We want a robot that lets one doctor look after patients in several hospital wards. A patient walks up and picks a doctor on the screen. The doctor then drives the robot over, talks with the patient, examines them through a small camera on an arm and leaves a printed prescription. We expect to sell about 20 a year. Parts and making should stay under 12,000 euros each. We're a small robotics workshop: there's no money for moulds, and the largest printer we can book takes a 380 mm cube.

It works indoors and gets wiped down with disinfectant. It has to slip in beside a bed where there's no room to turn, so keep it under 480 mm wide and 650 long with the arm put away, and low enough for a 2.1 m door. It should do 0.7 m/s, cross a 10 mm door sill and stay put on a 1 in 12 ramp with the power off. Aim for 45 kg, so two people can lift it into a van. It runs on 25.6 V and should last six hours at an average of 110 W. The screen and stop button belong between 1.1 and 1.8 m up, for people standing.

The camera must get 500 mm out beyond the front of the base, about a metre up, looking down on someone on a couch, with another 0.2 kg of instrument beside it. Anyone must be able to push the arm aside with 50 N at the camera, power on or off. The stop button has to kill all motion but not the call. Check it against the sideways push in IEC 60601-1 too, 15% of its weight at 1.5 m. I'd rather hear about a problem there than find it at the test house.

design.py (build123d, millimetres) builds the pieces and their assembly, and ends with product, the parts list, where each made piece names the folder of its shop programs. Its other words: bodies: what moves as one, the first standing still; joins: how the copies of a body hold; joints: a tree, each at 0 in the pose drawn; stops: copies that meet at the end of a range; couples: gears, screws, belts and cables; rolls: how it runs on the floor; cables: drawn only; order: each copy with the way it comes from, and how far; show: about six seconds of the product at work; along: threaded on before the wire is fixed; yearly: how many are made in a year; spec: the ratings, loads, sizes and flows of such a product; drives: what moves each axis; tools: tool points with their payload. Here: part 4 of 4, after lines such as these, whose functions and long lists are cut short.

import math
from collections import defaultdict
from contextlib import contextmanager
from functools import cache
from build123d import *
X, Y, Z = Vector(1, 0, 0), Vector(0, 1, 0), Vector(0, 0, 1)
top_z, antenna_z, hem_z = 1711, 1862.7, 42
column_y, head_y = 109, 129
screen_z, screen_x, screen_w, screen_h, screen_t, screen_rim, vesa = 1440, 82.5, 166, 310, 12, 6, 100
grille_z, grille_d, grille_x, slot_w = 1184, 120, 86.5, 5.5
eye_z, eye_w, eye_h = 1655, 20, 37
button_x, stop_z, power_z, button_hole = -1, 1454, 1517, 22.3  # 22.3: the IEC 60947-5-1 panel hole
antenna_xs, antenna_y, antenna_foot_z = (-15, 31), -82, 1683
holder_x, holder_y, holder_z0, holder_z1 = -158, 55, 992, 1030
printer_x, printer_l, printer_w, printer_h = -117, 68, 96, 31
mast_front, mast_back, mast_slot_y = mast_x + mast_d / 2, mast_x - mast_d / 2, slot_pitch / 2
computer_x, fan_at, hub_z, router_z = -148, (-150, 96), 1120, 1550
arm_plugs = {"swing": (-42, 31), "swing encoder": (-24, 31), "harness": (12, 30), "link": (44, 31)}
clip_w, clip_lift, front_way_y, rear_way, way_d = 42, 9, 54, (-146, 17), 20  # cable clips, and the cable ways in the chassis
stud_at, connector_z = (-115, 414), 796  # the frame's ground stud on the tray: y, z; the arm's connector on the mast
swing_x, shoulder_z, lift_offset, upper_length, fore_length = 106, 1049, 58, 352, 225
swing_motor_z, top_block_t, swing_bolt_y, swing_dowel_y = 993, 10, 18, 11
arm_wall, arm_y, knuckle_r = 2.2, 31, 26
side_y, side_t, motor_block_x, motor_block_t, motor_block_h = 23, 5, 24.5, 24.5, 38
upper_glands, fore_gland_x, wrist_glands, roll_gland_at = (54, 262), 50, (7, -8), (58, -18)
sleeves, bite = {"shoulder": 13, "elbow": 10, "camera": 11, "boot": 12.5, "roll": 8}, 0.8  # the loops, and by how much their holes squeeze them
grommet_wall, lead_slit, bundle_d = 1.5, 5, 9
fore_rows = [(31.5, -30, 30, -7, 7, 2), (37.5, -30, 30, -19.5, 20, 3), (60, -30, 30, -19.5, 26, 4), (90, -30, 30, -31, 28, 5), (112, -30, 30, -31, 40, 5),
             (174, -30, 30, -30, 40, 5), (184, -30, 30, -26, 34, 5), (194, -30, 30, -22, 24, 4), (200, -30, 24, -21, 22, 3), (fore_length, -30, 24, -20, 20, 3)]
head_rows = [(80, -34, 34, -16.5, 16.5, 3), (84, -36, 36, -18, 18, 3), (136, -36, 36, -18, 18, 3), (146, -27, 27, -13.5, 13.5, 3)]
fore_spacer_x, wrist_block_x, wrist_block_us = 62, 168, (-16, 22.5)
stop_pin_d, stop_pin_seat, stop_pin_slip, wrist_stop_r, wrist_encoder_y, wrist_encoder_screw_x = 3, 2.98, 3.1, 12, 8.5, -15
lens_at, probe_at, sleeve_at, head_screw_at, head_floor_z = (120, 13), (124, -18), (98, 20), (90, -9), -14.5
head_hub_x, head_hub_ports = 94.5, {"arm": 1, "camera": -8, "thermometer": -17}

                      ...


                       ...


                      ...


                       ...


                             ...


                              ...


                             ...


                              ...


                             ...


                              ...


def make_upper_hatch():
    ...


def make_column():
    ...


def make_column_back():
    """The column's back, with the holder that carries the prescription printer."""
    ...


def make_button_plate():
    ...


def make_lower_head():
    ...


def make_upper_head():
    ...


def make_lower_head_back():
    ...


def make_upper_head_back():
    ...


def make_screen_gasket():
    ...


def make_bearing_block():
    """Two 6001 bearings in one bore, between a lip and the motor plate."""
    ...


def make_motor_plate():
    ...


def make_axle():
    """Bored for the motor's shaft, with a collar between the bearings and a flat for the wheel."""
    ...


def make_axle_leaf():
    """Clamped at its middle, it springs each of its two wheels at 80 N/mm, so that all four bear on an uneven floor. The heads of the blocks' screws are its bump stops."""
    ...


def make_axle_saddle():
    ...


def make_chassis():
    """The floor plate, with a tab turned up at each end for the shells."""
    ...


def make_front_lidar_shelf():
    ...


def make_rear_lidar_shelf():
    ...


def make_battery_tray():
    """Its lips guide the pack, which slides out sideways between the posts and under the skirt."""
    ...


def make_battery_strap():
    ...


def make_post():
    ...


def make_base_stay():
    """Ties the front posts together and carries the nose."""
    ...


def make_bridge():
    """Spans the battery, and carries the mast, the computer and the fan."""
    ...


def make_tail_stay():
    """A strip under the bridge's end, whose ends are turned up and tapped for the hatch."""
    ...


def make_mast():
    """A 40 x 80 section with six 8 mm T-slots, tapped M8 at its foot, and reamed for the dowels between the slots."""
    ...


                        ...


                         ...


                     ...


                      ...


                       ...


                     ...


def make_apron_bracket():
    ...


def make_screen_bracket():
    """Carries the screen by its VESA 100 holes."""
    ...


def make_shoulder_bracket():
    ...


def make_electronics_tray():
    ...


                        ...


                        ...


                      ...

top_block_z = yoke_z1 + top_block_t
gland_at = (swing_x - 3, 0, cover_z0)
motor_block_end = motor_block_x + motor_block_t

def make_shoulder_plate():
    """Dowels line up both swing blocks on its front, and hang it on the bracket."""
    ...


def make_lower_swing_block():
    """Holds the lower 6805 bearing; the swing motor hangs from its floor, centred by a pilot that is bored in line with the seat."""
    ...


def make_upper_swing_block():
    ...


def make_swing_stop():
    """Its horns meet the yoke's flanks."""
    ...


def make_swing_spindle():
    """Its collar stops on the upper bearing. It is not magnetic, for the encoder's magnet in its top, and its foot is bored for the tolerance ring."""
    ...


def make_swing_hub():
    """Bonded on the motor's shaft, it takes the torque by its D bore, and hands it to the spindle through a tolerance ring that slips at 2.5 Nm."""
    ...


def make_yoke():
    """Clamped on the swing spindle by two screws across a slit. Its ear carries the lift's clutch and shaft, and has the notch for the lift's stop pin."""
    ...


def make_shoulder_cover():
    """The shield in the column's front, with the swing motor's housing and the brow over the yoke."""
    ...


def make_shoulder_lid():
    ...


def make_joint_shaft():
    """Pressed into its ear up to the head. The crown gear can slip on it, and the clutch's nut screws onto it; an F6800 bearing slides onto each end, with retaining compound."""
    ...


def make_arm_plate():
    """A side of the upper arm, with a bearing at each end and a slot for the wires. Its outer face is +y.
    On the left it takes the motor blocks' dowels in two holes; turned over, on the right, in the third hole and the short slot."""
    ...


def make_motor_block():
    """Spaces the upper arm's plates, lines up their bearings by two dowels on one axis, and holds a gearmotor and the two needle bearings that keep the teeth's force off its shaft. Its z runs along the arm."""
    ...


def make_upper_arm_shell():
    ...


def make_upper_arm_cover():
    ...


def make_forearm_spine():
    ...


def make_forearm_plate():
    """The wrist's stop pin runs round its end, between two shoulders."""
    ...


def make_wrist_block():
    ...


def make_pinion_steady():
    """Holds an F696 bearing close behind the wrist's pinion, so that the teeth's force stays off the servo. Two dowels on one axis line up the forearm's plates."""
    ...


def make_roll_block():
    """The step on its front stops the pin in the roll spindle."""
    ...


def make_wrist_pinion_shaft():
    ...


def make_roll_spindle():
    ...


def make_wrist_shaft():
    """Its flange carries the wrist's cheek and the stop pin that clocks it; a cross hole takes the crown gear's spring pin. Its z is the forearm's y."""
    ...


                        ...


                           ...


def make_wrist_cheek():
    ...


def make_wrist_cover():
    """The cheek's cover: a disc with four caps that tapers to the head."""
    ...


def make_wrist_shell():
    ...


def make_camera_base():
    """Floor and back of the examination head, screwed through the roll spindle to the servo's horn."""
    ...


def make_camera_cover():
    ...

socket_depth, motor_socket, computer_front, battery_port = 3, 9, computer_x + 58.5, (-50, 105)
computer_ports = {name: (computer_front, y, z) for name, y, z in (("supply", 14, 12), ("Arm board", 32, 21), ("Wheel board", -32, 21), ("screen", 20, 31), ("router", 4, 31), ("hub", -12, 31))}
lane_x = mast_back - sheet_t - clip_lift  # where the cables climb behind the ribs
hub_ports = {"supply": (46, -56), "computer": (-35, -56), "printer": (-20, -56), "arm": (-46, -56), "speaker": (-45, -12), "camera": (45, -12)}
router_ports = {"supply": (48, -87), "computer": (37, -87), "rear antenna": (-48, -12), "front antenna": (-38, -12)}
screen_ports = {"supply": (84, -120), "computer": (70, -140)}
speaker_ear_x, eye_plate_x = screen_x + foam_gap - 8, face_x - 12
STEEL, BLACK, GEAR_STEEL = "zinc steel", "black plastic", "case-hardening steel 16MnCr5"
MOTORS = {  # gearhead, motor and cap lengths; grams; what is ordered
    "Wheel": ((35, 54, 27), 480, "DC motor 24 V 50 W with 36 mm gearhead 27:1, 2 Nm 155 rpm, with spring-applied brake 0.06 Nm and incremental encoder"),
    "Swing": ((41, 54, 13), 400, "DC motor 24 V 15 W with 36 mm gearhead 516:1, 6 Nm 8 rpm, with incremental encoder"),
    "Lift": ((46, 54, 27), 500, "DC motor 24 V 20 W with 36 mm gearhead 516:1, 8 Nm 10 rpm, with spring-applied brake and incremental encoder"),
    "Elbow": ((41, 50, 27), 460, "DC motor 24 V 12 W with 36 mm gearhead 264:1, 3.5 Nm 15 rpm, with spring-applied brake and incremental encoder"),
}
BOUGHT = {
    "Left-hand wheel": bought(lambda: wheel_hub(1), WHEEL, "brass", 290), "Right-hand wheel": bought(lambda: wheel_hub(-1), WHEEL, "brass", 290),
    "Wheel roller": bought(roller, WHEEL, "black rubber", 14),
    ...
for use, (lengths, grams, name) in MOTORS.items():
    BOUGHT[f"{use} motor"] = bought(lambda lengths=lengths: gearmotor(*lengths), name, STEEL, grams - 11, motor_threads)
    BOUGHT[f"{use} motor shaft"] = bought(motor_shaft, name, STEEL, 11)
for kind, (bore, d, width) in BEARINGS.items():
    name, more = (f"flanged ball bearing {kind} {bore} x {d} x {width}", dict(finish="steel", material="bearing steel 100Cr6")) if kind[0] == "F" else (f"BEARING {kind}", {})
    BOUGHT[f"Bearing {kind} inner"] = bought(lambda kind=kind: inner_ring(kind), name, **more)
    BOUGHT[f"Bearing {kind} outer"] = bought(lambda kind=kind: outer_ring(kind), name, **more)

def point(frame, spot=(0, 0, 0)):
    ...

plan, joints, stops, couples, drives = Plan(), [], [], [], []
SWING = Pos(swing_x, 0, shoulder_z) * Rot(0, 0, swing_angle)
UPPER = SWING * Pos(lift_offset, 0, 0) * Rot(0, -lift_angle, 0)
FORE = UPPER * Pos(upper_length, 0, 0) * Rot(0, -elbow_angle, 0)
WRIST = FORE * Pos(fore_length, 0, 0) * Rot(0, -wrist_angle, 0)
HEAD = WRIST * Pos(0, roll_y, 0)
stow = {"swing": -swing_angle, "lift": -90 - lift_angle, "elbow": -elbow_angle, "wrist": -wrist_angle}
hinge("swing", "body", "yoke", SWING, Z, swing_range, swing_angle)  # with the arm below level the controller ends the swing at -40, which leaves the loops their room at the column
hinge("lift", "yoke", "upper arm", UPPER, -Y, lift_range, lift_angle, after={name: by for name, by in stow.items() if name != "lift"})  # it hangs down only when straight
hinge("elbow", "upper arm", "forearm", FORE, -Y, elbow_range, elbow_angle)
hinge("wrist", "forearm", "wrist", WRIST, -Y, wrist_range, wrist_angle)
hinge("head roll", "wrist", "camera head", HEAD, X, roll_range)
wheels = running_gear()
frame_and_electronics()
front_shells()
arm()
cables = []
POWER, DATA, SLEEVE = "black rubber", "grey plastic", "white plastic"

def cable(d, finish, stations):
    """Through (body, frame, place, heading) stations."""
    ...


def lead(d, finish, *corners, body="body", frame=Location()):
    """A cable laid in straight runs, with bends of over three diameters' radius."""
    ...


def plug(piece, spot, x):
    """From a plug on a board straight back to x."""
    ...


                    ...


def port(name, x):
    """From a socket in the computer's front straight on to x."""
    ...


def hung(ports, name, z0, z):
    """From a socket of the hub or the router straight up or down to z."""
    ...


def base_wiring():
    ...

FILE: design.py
def mast_wiring():
    above, front_lane_x = 640, mast_back + clip_lift
    rise = lambda name, x: [*port(name, x), (x, computer_ports[name][1], 570)]
    lane = lambda y: (lane_x, y, above + 60)
    to_screen = lambda name, y: [(lane_x, y, screen_z + screen_ports[name][1]), (20, screen_ports[name][0], screen_z + screen_ports[name][1]),
                                 (screen_x - screen_t + socket_depth, screen_ports[name][0], screen_z + screen_ports[name][1])]
    lead(4, POWER, *power("screen", -46), (-46, 130, 440), (-46, 130, 560), lane(88), *to_screen("supply", 88))
    lead(6, DATA, *rise("screen", -70), (-62, 79, above - 10), lane(79), *to_screen("computer", 79))
    lead(4, POWER, *power("router", -54), (-54, 122, 450), (-54, 122, 560), lane(70), (lane_x, 70, 1260), *hung(router_ports, "supply", router_z, 1360)[::-1])
    lead(5, DATA, *rise("router", -70), (-64, 62, above), lane(62), (lane_x, 62, 1240), *hung(router_ports, "computer", router_z, 1340)[::-1])
    lead(4, POWER, *power("hub", -78), (-78, 62, 560), (-74, 40, above), *hung(hub_ports, "supply", hub_z, above + 100)[::-1])
    lead(4, DATA, *rise("hub", -72), (-62, -35, above - 10), *hung(hub_ports, "computer", hub_z, above + 60)[::-1])
    for name, d, x, y, z, depth in (("stop", 4, -57, -72, stop_z, 38), ("power button", 3, -44, -60, power_z, 32)):
        lead(d, POWER, *power(name, x), (x, 32 - 10 * d, 490), (x, 32 - 10 * d, 570), (x, y, above), (front_lane_x, y, above + 70), (front_lane_x, y, z), (button_x, depth - head_y - 0.5, z))
    for x, word in zip(antenna_xs, ("rear", "front")):
        lead(3, POWER, *hung(router_ports, f"{word} antenna", router_z, 1580), (x, antenna_y, 1640), (x, antenna_y, antenna_foot_z - 11))
    lead(4, DATA, *hung(hub_ports, "speaker", hub_z, grille_z + 31), (speaker_ear_x - 26.5, hub_ports["speaker"][0], grille_z + 31))
    lead(4, DATA, *hung(hub_ports, "camera", hub_z, 1225), (45, 56, 1260), (45, 56, 1590), (45, 0, eye_z + 6), (eye_plate_x - 2, 0, eye_z + 6))
    lead(4, DATA, *hung(hub_ports, "printer", hub_z, holder_z1 - 21), (printer_x + printer_l / 2, hub_ports["printer"][0], holder_z1 - 21))
    x, below, (gland_x, _, gland_z) = mast_front + 11, connector_z - 16, gland_at
    lead(4, DATA, *hung(hub_ports, "arm", hub_z, below - 20), (0, -50, below - 45), (x, -50, below - 45), (x, -7, below - 45), (x, -7, below))
    lead(8, POWER, *plug("Arm board", arm_plugs["harness"], -60), (-60, 50, 615), (x, 54, 690), (x, 4, 730), (x, 4, below))
    lead(bundle_d, POWER, (x, 0, connector_z + 46), (x, 0, gland_z + 19), (gland_x - 8.5, 0, gland_z + 19), gland_at)  # harness and USB lead go on as one bundle, which comes off with the arm
    z = swing_motor_z - sum(MOTORS["Swing"][0]) + motor_socket
    lead(4, POWER, *plug("Arm board", arm_plugs["swing"], -46), (-46, 98, 600), (-4, 100, 640), (20, 76, 700), (60, 60, 800), (60, 0, z), (swing_x - 13, 0, z))
    lead(2, DATA, *plug("Arm board", arm_plugs["swing encoder"], -39), (-39, 79, 615), (14, 66, 670), (36, 66, 790), (42, 30, 870), (42, 18, 915), (42, 0, top_block_z + 2.7), (swing_x - 8, 0, top_block_z + 2.7))


def arm_wiring():
    """The bundle crosses each joint in a braided sleeve, and branches behind the grommet or collar that grips it. Each branch ends in a small keyed plug, which passes the shells' holes."""
    body, yoke, upper, fore, wrist, head = ("body", Location()), ("yoke", SWING), ("upper arm", UPPER), ("forearm", FORE), ("wrist", WRIST), ("camera head", HEAD)
    (first, second), side, fore_side = upper_glands, -arm_y, fore_rows[0][1]
    bands = [[(*on, Vector(start) + Vector(way).normalized() * along, way) for along in (0, length)] for on, start, way, length in (  # the smooth bands and end sleeves on the shoulder's loop
        (body, gland_at, (4, 0, -9), 35), (body, (199, -64, 789), (4, -7, 5), 40), (yoke, (170, -93, -137), (-1, -1.5, 10), 50), (upper, (first, side - 30, 0), Y, 27))]
    cable(sleeves["shoulder"], SLEEVE, [*(station for band in bands for station in band), (*upper, (first, side, 0), Y)])  # it hangs free, and the stowed arm pushes it aside
    for band in bands:
        cable(sleeves["shoulder"] + 1, SLEEVE, band)
    cable(sleeves["elbow"], SLEEVE, [(*upper, (second, side, 0), -Y), (*upper, (278, -102, 5), (5, -9, 0)), (*fore, (33, -115, -4), (7, 7, 3)), (*fore, (fore_gland_x, fore_side, 0), Y)])
    x, (high, low) = fore_length - 2, wrist_glands
    boot = (*head, (sleeve_at[0], sleeve_at[1] - 12, head_rows[1][4] + 34), (0, 5, -9))  # the black boot on the head
    cable(sleeves["camera"], SLEEVE, [(*fore, (x, fore_side, high), -Y), (*fore, (246, -99, 49), (1, -5, 8)), (*wrist, (115, -100, 46), (6, 6, 9)), (*wrist, (116, -47, 79), (-4, 10, 1)), boot])
    cable(sleeves["boot"], POWER, [boot, (*head, (*sleeve_at, head_rows[1][4] - 1), (0, 2, -10))])
    cable(sleeves["roll"], SLEEVE, [(*fore, (x, fore_side, low), -Y), (*wrist, (23, -83, -28), (5, 0, -6)), (*wrist, (54, -46, -50), (2, 11, 2)), (*wrist, (*roll_gland_at, -17.5), Z), (*wrist, (*roll_gland_at, -12.35), Z)])

    inside = dict(body="upper arm", frame=UPPER)
    lift_tail, elbow_tail, way = motor_block_end + sum(MOTORS["Lift"][0]), upper_length - motor_block_end - sum(MOTORS["Elbow"][0]), -side_y
    for z, s, tail in ((-4.3, 1, lift_tail), (4.3, -1, elbow_tail)):
        x = tail - s * motor_socket
        lead(3.5, POWER, (first, side - 5, z), (first, way, z), (x - 10, way, z), (x + 3, -13.5, z), **inside)
    lead(5, DATA, (first, side - 10, 0), (first, way, 0), (second, way, 0), (second, side - 10, 0), **inside)
    for s, x0, tail in ((1, 0, lift_tail), (-1, upper_length, elbow_tail)):  # each joint's encoder joins its motor's cable under the motor's cap
        lead(2, DATA, (x0 + s * 18, side_y - 2.5, 10), (x0 + s * 22, side_y - 4, 22), (tail - s * 16, 14, 21), (tail - s * 6, 9, 13.2), **inside)
    inside, way, servo_back = dict(body="forearm", frame=FORE), fore_side + 5.5, wrist_block_x - 35
    x, entry = fore_length - 2, lambda u, z: [(fore_gland_x + u, fore_side - 5.4, z), (fore_gland_x + u, way, z)]
    lead(2.5, POWER, *entry(1, -2), (88, way, -2), (106, 0, 0), (servo_back + socket_depth, 0, 0), **inside)
    lead(2.5, POWER, *entry(-2, -2), (70, way, low), (x, way, low), (x, fore_side - 5.4, low), **inside)
    lead(2.5, DATA, *entry(1, 2), (100, way, high), (x, way, high), (x, fore_side - 5.4, high), **inside)
    lead(2, DATA, *entry(-2, 2), (80, way, 12), (x - 14, way, 15), (x - 11, wrist_encoder_y + 2.5, 16), (x - 4.4, wrist_encoder_y + 2.5, 7.7), **inside)
    inside = dict(body="camera head", frame=HEAD)
    hub = lambda name, z: [(head_hub_x, head_hub_ports[name], height) for height in (head_floor_z + 6 - socket_depth, z)]
    lead(3, DATA, (*sleeve_at, head_rows[1][4]), (*sleeve_at, 11), *hub("arm", -3)[::-1], **inside)
    lead(2, DATA, *hub("camera", 9), (*lens_at, 9), (*lens_at, 0), **inside)
    lead(2, DATA, *hub("thermometer", 9), (*probe_at, 9), (*probe_at, -4), **inside)


base_wiring()
mast_wiring()
arm_wiring()


# ======== What the shop makes ========

NYLON, WHITE = "PA12", "#f0f0ec paint"
MADE = {
    (NYLON, WHITE): ["Left nose", "Right nose", "Left tail", "Right tail", "Left lower skirt", "Right lower skirt", "Left upper skirt", "Right upper skirt", "Left lower hatch", "Right lower hatch", "Upper hatch",
                     "Column", "Column back", "Lower head", "Upper head", "Lower head back", "Upper head back", "Button plate", "Shoulder cover", "Shoulder lid", "Upper arm shell", "Upper arm cover",
                     "Forearm top", "Forearm bottom", "Wrist shell", "Wrist cover", "Camera base", "Camera cover"],
    ("aluminium 5052-H32", "dark grey paint"): ["Chassis"],
    ("wear steel 450 HB", "dark grey paint"): ["Axle leaf"],
    ("mild steel S235", STEEL): ["Motor plate", "Front lidar shelf", "Rear lidar shelf", "Base stay", "Tail stay", "Left gusset", "Right gusset", "Deck rib", "Skirt rib", "Column rib", "Head rib", "Apron bracket", "Shoulder bracket"],
    ("aluminium 5052-H32", "aluminium"): ["Battery tray", "Battery strap", "Screen bracket", "Electronics tray"],
    ("aluminium 6061-T6", "aluminium"): ["Bearing block", "Axle saddle", "Post", "Bridge", "Lower swing block", "Upper swing block", "Arm plate", "Motor block", "Forearm plate",
                                         "Wrist block", "Roll block", "Roll spindle", "Pinion steady"],
    ("aluminium 7075-T6", "aluminium"): ["Wrist cheek"],
    ("aluminium 7075-T6", WHITE): ["Yoke", "Forearm spine"],
    ("aluminium 6061-T6", "black paint"): ["Shoulder plate", "Swing stop"],
    ("aluminium 6063-T6", "aluminium"): ["Mast"],
    ("steel C45", "blackened steel"): ["Axle"],
    ("stainless steel 303", "stainless steel"): ["Swing spindle"],
    ("alloy steel 42CrMo4", "blackened steel"): ["Swing hub", "Joint shaft", "Wrist pinion shaft", "Wrist shaft"],  # from quenched and tempered bar
    ("foam", "black foam"): ["Screen gasket"],
    ("FR4", "green"): ["Power board", "Wheel board", "Arm board"],
}


def copies(piece, shape=None):
    """Every copy of a piece, in its place."""
    shape = shape or BOUGHT[piece][0]()
    return [place * shape for place in plan.places[piece]]


if __name__ == "__main__":
    assembly = Compound(children=[
        *copies("Left nose", make_left_nose()),  # Left nose
        *copies("Right nose", make_right_nose()),  # Right nose
        *copies("Left tail", make_left_tail()),  # Left tail
        *copies("Right tail", make_right_tail()),  # Right tail
        *copies("Left lower skirt", make_left_lower_skirt()),  # Left lower skirt
        *copies("Right lower skirt", make_right_lower_skirt()),  # Right lower skirt
        *copies("Left upper skirt", make_left_upper_skirt()),  # Left upper skirt
        *copies("Right upper skirt", make_right_upper_skirt()),  # Right upper skirt
        *copies("Left lower hatch", make_left_lower_hatch()),  # Left lower hatch
        *copies("Right lower hatch", make_right_lower_hatch()),  # Right lower hatch
        *copies("Upper hatch", make_upper_hatch()),  # Upper hatch
        *copies("Column", make_column()),  # Column
        *copies("Column back", make_column_back()),  # Column back
        *copies("Lower head", make_lower_head()),  # Lower head
        *copies("Upper head", make_upper_head()),  # Upper head
        *copies("Lower head back", make_lower_head_back()),  # Lower head back
        *copies("Upper head back", make_upper_head_back()),  # Upper head back
        *copies("Button plate", make_button_plate()),  # Button plate
        *copies("Shoulder cover", make_shoulder_cover()),  # Shoulder cover
        *copies("Shoulder lid", make_shoulder_lid()),  # Shoulder lid
        *copies("Upper arm shell", make_upper_arm_shell()),  # Upper arm shell
        *copies("Upper arm cover", make_upper_arm_cover()),  # Upper arm cover
        *copies("Forearm top", make_forearm_top()),  # Forearm top
        *copies("Forearm bottom", make_forearm_bottom()),  # Forearm bottom
        *copies("Wrist shell", make_wrist_shell()),  # Wrist shell
        *copies("Wrist cover", make_wrist_cover()),  # Wrist cover
        *copies("Camera base", make_camera_base()),  # Camera base
        *copies("Camera cover", make_camera_cover()),  # Camera cover
        *copies("Chassis", make_chassis()),  # Chassis
        *copies("Axle leaf", make_axle_leaf()),  # Axle leaf
        *copies("Motor plate", make_motor_plate()),  # Motor plate
        *copies("Front lidar shelf", make_front_lidar_shelf()),  # Front lidar shelf
        *copies("Rear lidar shelf", make_rear_lidar_shelf()),  # Rear lidar shelf
        *copies("Base stay", make_base_stay()),  # Base stay
        *copies("Tail stay", make_tail_stay()),  # Tail stay
        *copies("Left gusset", make_left_gusset()),  # Left gusset
        *copies("Right gusset", make_right_gusset()),  # Right gusset
        *copies("Deck rib", make_deck_rib()),  # Deck rib
        *copies("Skirt rib", make_skirt_rib()),  # Skirt rib
        *copies("Column rib", make_column_rib()),  # Column rib
        *copies("Head rib", make_head_rib()),  # Head rib
        *copies("Apron bracket", make_apron_bracket()),  # Apron bracket
        *copies("Shoulder bracket", make_shoulder_bracket()),  # Shoulder bracket
        *copies("Battery tray", make_battery_tray()),  # Battery tray
        *copies("Battery strap", make_battery_strap()),  # Battery strap
        *copies("Screen bracket", make_screen_bracket()),  # Screen bracket
        *copies("Electronics tray", make_electronics_tray()),  # Electronics tray
        *copies("Bearing block", make_bearing_block()),  # Bearing block
        *copies("Axle saddle", make_axle_saddle()),  # Axle saddle
        *copies("Post", make_post()),  # Post
        *copies("Bridge", make_bridge()),  # Bridge
        *copies("Lower swing block", make_lower_swing_block()),  # Lower swing block
        *copies("Upper swing block", make_upper_swing_block()),  # Upper swing block
        *copies("Arm plate", make_arm_plate()),  # Arm plate
        *copies("Motor block", make_motor_block()),  # Motor block
        *copies("Forearm plate", make_forearm_plate()),  # Forearm plate
        *copies("Wrist block", make_wrist_block()),  # Wrist block
        *copies("Roll block", make_roll_block()),  # Roll block
        *copies("Roll spindle", make_roll_spindle()),  # Roll spindle
        *copies("Pinion steady", make_pinion_steady()),  # Pinion steady
        *copies("Wrist cheek", make_wrist_cheek()),  # Wrist cheek
        *copies("Yoke", make_yoke()),  # Yoke
        *copies("Forearm spine", make_forearm_spine()),  # Forearm spine
        *copies("Shoulder plate", make_shoulder_plate()),  # Shoulder plate
        *copies("Swing stop", make_swing_stop()),  # Swing stop
        *copies("Mast", make_mast()),  # Mast
        *copies("Axle", make_axle()),  # Axle
        *copies("Swing spindle", make_swing_spindle()),  # Swing spindle
        *copies("Swing hub", make_swing_hub()),  # Swing hub
        *copies("Joint shaft", make_joint_shaft()),  # Joint shaft
        *copies("Wrist pinion shaft", make_wrist_pinion_shaft()),  # Wrist pinion shaft
        *copies("Wrist shaft", make_wrist_shaft()),  # Wrist shaft
        *copies("Screen gasket", make_screen_gasket()),  # Screen gasket
        *copies("Power board", make_power_board()),  # Power board
        *copies("Wheel board", make_wheel_board()),  # Wheel board
        *copies("Arm board", make_arm_board()),  # Arm board
        *copies("Left-hand wheel"),  # Left-hand wheel
        *copies("Right-hand wheel"),  # Right-hand wheel
        *copies("Wheel roller"),  # Wheel roller
        *copies("Crown gear"),  # Crown gear
        *copies("Friction ring"),  # Friction ring
        *copies("Pressure washer"),  # Pressure washer
        *copies("Disc spring"),  # Disc spring
        *copies("Clutch nut"),  # Clutch nut
        *copies("Tolerance ring"),  # Tolerance ring
        *copies("Needle bearing"),  # Needle bearing
        *copies("Thrust washer"),  # Thrust washer
        *copies("Pinion"),  # Pinion
        *copies("Wrist crown gear"),  # Wrist crown gear
        *copies("Spring pin"),  # Spring pin
        *copies("Wrist pinion"),  # Wrist pinion
        *copies("Servo"),  # Servo
        *copies("Servo horn"),  # Servo horn
        *copies("Joint encoder"),  # Joint encoder
        *copies("Joint encoder rotor"),  # Joint encoder rotor
        *copies("Wrist encoder"),  # Wrist encoder
        *copies("Wrist encoder rotor"),  # Wrist encoder rotor
        *copies("Swing encoder"),  # Swing encoder
        *copies("Encoder magnet"),  # Encoder magnet
        *copies("Lidar"),  # Lidar
        *copies("Battery"),  # Battery
        *copies("Computer"),  # Computer
        *copies("Fan"),  # Fan
        *copies("Router"),  # Router
        *copies("USB hub"),  # USB hub
        *copies("Screen"),  # Screen
        *copies("Speaker"),  # Speaker
        *copies("Head camera"),  # Head camera
        *copies("Antenna"),  # Antenna
        *copies("Antenna nut"),  # Antenna nut
        *copies("Stop switch"),  # Stop switch
        *copies("Stop mushroom"),  # Stop mushroom
        *copies("Power button"),  # Power button
        *copies("Button nut"),  # Button nut
        *copies("Charging socket"),  # Charging socket
        *copies("Key switch"),  # Key switch
        *copies("Arm socket"),  # Arm socket
        *copies("Arm plug"),  # Arm plug
        *copies("Socket nut"),  # Socket nut
        *copies("Printer"),  # Printer
        *copies("Examination camera"),  # Examination camera
        *copies("Thermometer"),  # Thermometer
        *copies("Head hub"),  # Head hub
        *copies("Slot nut M5"),  # Slot nut M5
        *copies("Slot nut M6"),  # Slot nut M6
        *copies("Screw cap"),  # Screw cap
        *copies("Large screw cap"),  # Large screw cap
        *copies("No-pushing label"),  # No-pushing label
        *copies("Shelf spacer"),  # Shelf spacer
        *copies("Forearm spacer"),  # Forearm spacer
        *copies("Compression limiter"),  # Compression limiter
        *copies("Wrist shim"),  # Wrist shim
        *copies("Wrist spacer"),  # Wrist spacer
        *copies("Wheel washer"),  # Wheel washer
        *copies("Damper pad"),  # Damper pad
        *copies("Board standoff"),  # Board standoff
        *copies("Clinch nut"),  # Clinch nut
        *copies("Cable clip"),  # Cable clip
        *copies("Chassis grommet"),  # Chassis grommet
        *copies("Shoulder grommet"),  # Shoulder grommet
        *copies("Elbow grommet"),  # Elbow grommet
        *copies("Roll grommet"),  # Roll grommet
        *copies("Rear edging"),  # Rear edging
        *copies("Front edging"),  # Front edging
        *copies("Battery pad"),  # Battery pad
        *copies("Thermal pad"),  # Thermal pad
        *copies("Ground stud"),  # Ground stud
        *copies("Ground nut"),  # Ground nut
        *copies("Ring terminal"),  # Ring terminal
        *copies("Threaded insert"),  # Threaded insert
        *copies("Wheel motor"),  # Wheel motor
        *copies("Wheel motor shaft"),  # Wheel motor shaft
        *copies("Swing motor"),  # Swing motor
        *copies("Swing motor shaft"),  # Swing motor shaft
        *copies("Lift motor"),  # Lift motor
        *copies("Lift motor shaft"),  # Lift motor shaft
        *copies("Elbow motor"),  # Elbow motor
        *copies("Elbow motor shaft"),  # Elbow motor shaft
        *copies("Bearing 6001 inner"),  # Bearing 6001 inner
        *copies("Bearing 6001 outer"),  # Bearing 6001 outer
        *copies("Bearing 6805 inner"),  # Bearing 6805 inner
        *copies("Bearing 6805 outer"),  # Bearing 6805 outer
        *copies("Bearing 6803 inner"),  # Bearing 6803 inner
        *copies("Bearing 6803 outer"),  # Bearing 6803 outer
        *copies("Bearing F6800 inner"),  # Bearing F6800 inner
        *copies("Bearing F6800 outer"),  # Bearing F6800 outer
        *copies("Bearing F688 inner"),  # Bearing F688 inner
        *copies("Bearing F688 outer"),  # Bearing F688 outer
        *copies("Bearing F696 inner"),  # Bearing F696 inner
        *copies("Bearing F696 outer"),  # Bearing F696 outer
        *copies("Button screw M6x16"),  # Button screw M6x16
        *copies("Button screw M5x12"),  # Button screw M5x12
        *copies("Countersunk screw M3x10"),  # Countersunk screw M3x10
        *copies("Socket screw M4x12"),  # Socket screw M4x12
        *copies("Set screw M5x6"),  # Set screw M5x6
        *copies("Button screw M6x12"),  # Button screw M6x12
        *copies("Button screw M6x20"),  # Button screw M6x20
        *copies("Button screw M6x25"),  # Button screw M6x25
        *copies("Button screw M4x10"),  # Button screw M4x10
        *copies("Button screw M3x8"),  # Button screw M3x8
        *copies("Button screw M4x8"),  # Button screw M4x8
        *copies("Dowel 4x8"),  # Dowel 4x8
        *copies("Socket screw M8x25"),  # Socket screw M8x25
        *copies("Button screw M5x10"),  # Button screw M5x10
        *copies("Button screw M4x20"),  # Button screw M4x20
        *copies("Pan screw M3x6"),  # Pan screw M3x6
        *copies("Button screw M3x10"),  # Button screw M3x10
        *copies("Tapping screw 2.9x9.5"),  # Tapping screw 2.9x9.5
        *copies("Dowel 4x10"),  # Dowel 4x10
        *copies("Socket screw M3x10"),  # Socket screw M3x10
        *copies("Socket screw M2.5x8"),  # Socket screw M2.5x8
        *copies("Dowel 5x16"),  # Dowel 5x16
        *copies("Socket screw M3x25"),  # Socket screw M3x25
        *copies("Countersunk screw M4x12"),  # Countersunk screw M4x12
        *copies("Button screw M4x12"),  # Button screw M4x12
        *copies("Socket screw M2.5x12"),  # Socket screw M2.5x12
        *copies("Set screw M3x3"),  # Set screw M3x3
        *copies("Button screw M3x12"),  # Button screw M3x12
        *copies("Countersunk screw M3x12"),  # Countersunk screw M3x12
        *copies("Dowel 3x10"),  # Dowel 3x10
        *copies("Dowel 3x12"),  # Dowel 3x12
        *copies("Countersunk screw M3x8"),  # Countersunk screw M3x8
        *copies("Socket screw M2.5x20"),  # Socket screw M2.5x20
        *copies("Tapping screw 2.2x6.5"),  # Tapping screw 2.2x6.5
        *copies("Button screw M3x6"),  # Button screw M3x6
        *copies("Socket screw M2.5x10"),  # Socket screw M2.5x10
        *copies("Socket screw M4x25"),  # Socket screw M4x25
        *copies("Socket screw M2x5"),  # Socket screw M2x5
    ])

product = {
    "name": "Telemedicine robot",
    "yearly": 20,
    "pieces": {**{piece: {"folder": piece.lower().replace(" ", "_"), "material": material, "finish": finish} for (material, finish), pieces in MADE.items() for piece in pieces},
               **{piece: words for piece, (_, words) in BOUGHT.items()}},
    "bodies": dict(plan.bodies),
    "joins": plan.joins,
    "joints": joints,
    "stops": stops,
    "couples": couples,
    "drives": drives,
    "tools": [{"on": "Camera base-1", "at": point(HEAD, (*lens_at, -25)), "payload_kg": 0.2}],
    "rolls": {"along": [1, 0, 0], "wheels": wheels},  # it also drives sideways and turns on the spot
    "cables": cables,
    "order": plan.order,
    "show": [
        {"move": stow, "seconds": 1.5},
        {"move": {"roll": 400}, "seconds": 1.5},
        {"move": {"swing": 55, "lift": -25, "elbow": 35, "wrist": -40}, "seconds": 1.5},
        {"move": {"swing": -10, "head roll": 70, "wrist": 10}, "seconds": 1.2},
        {"move": {"swing": 0, "lift": 0, "elbow": 0, "wrist": 0, "head roll": 0}, "seconds": 1},
    ],
    "spec": {"grams": 45000, "size": [None, None, antenna_z], "volts": 25.6, "watts": 110, "run_hours": 6},
}
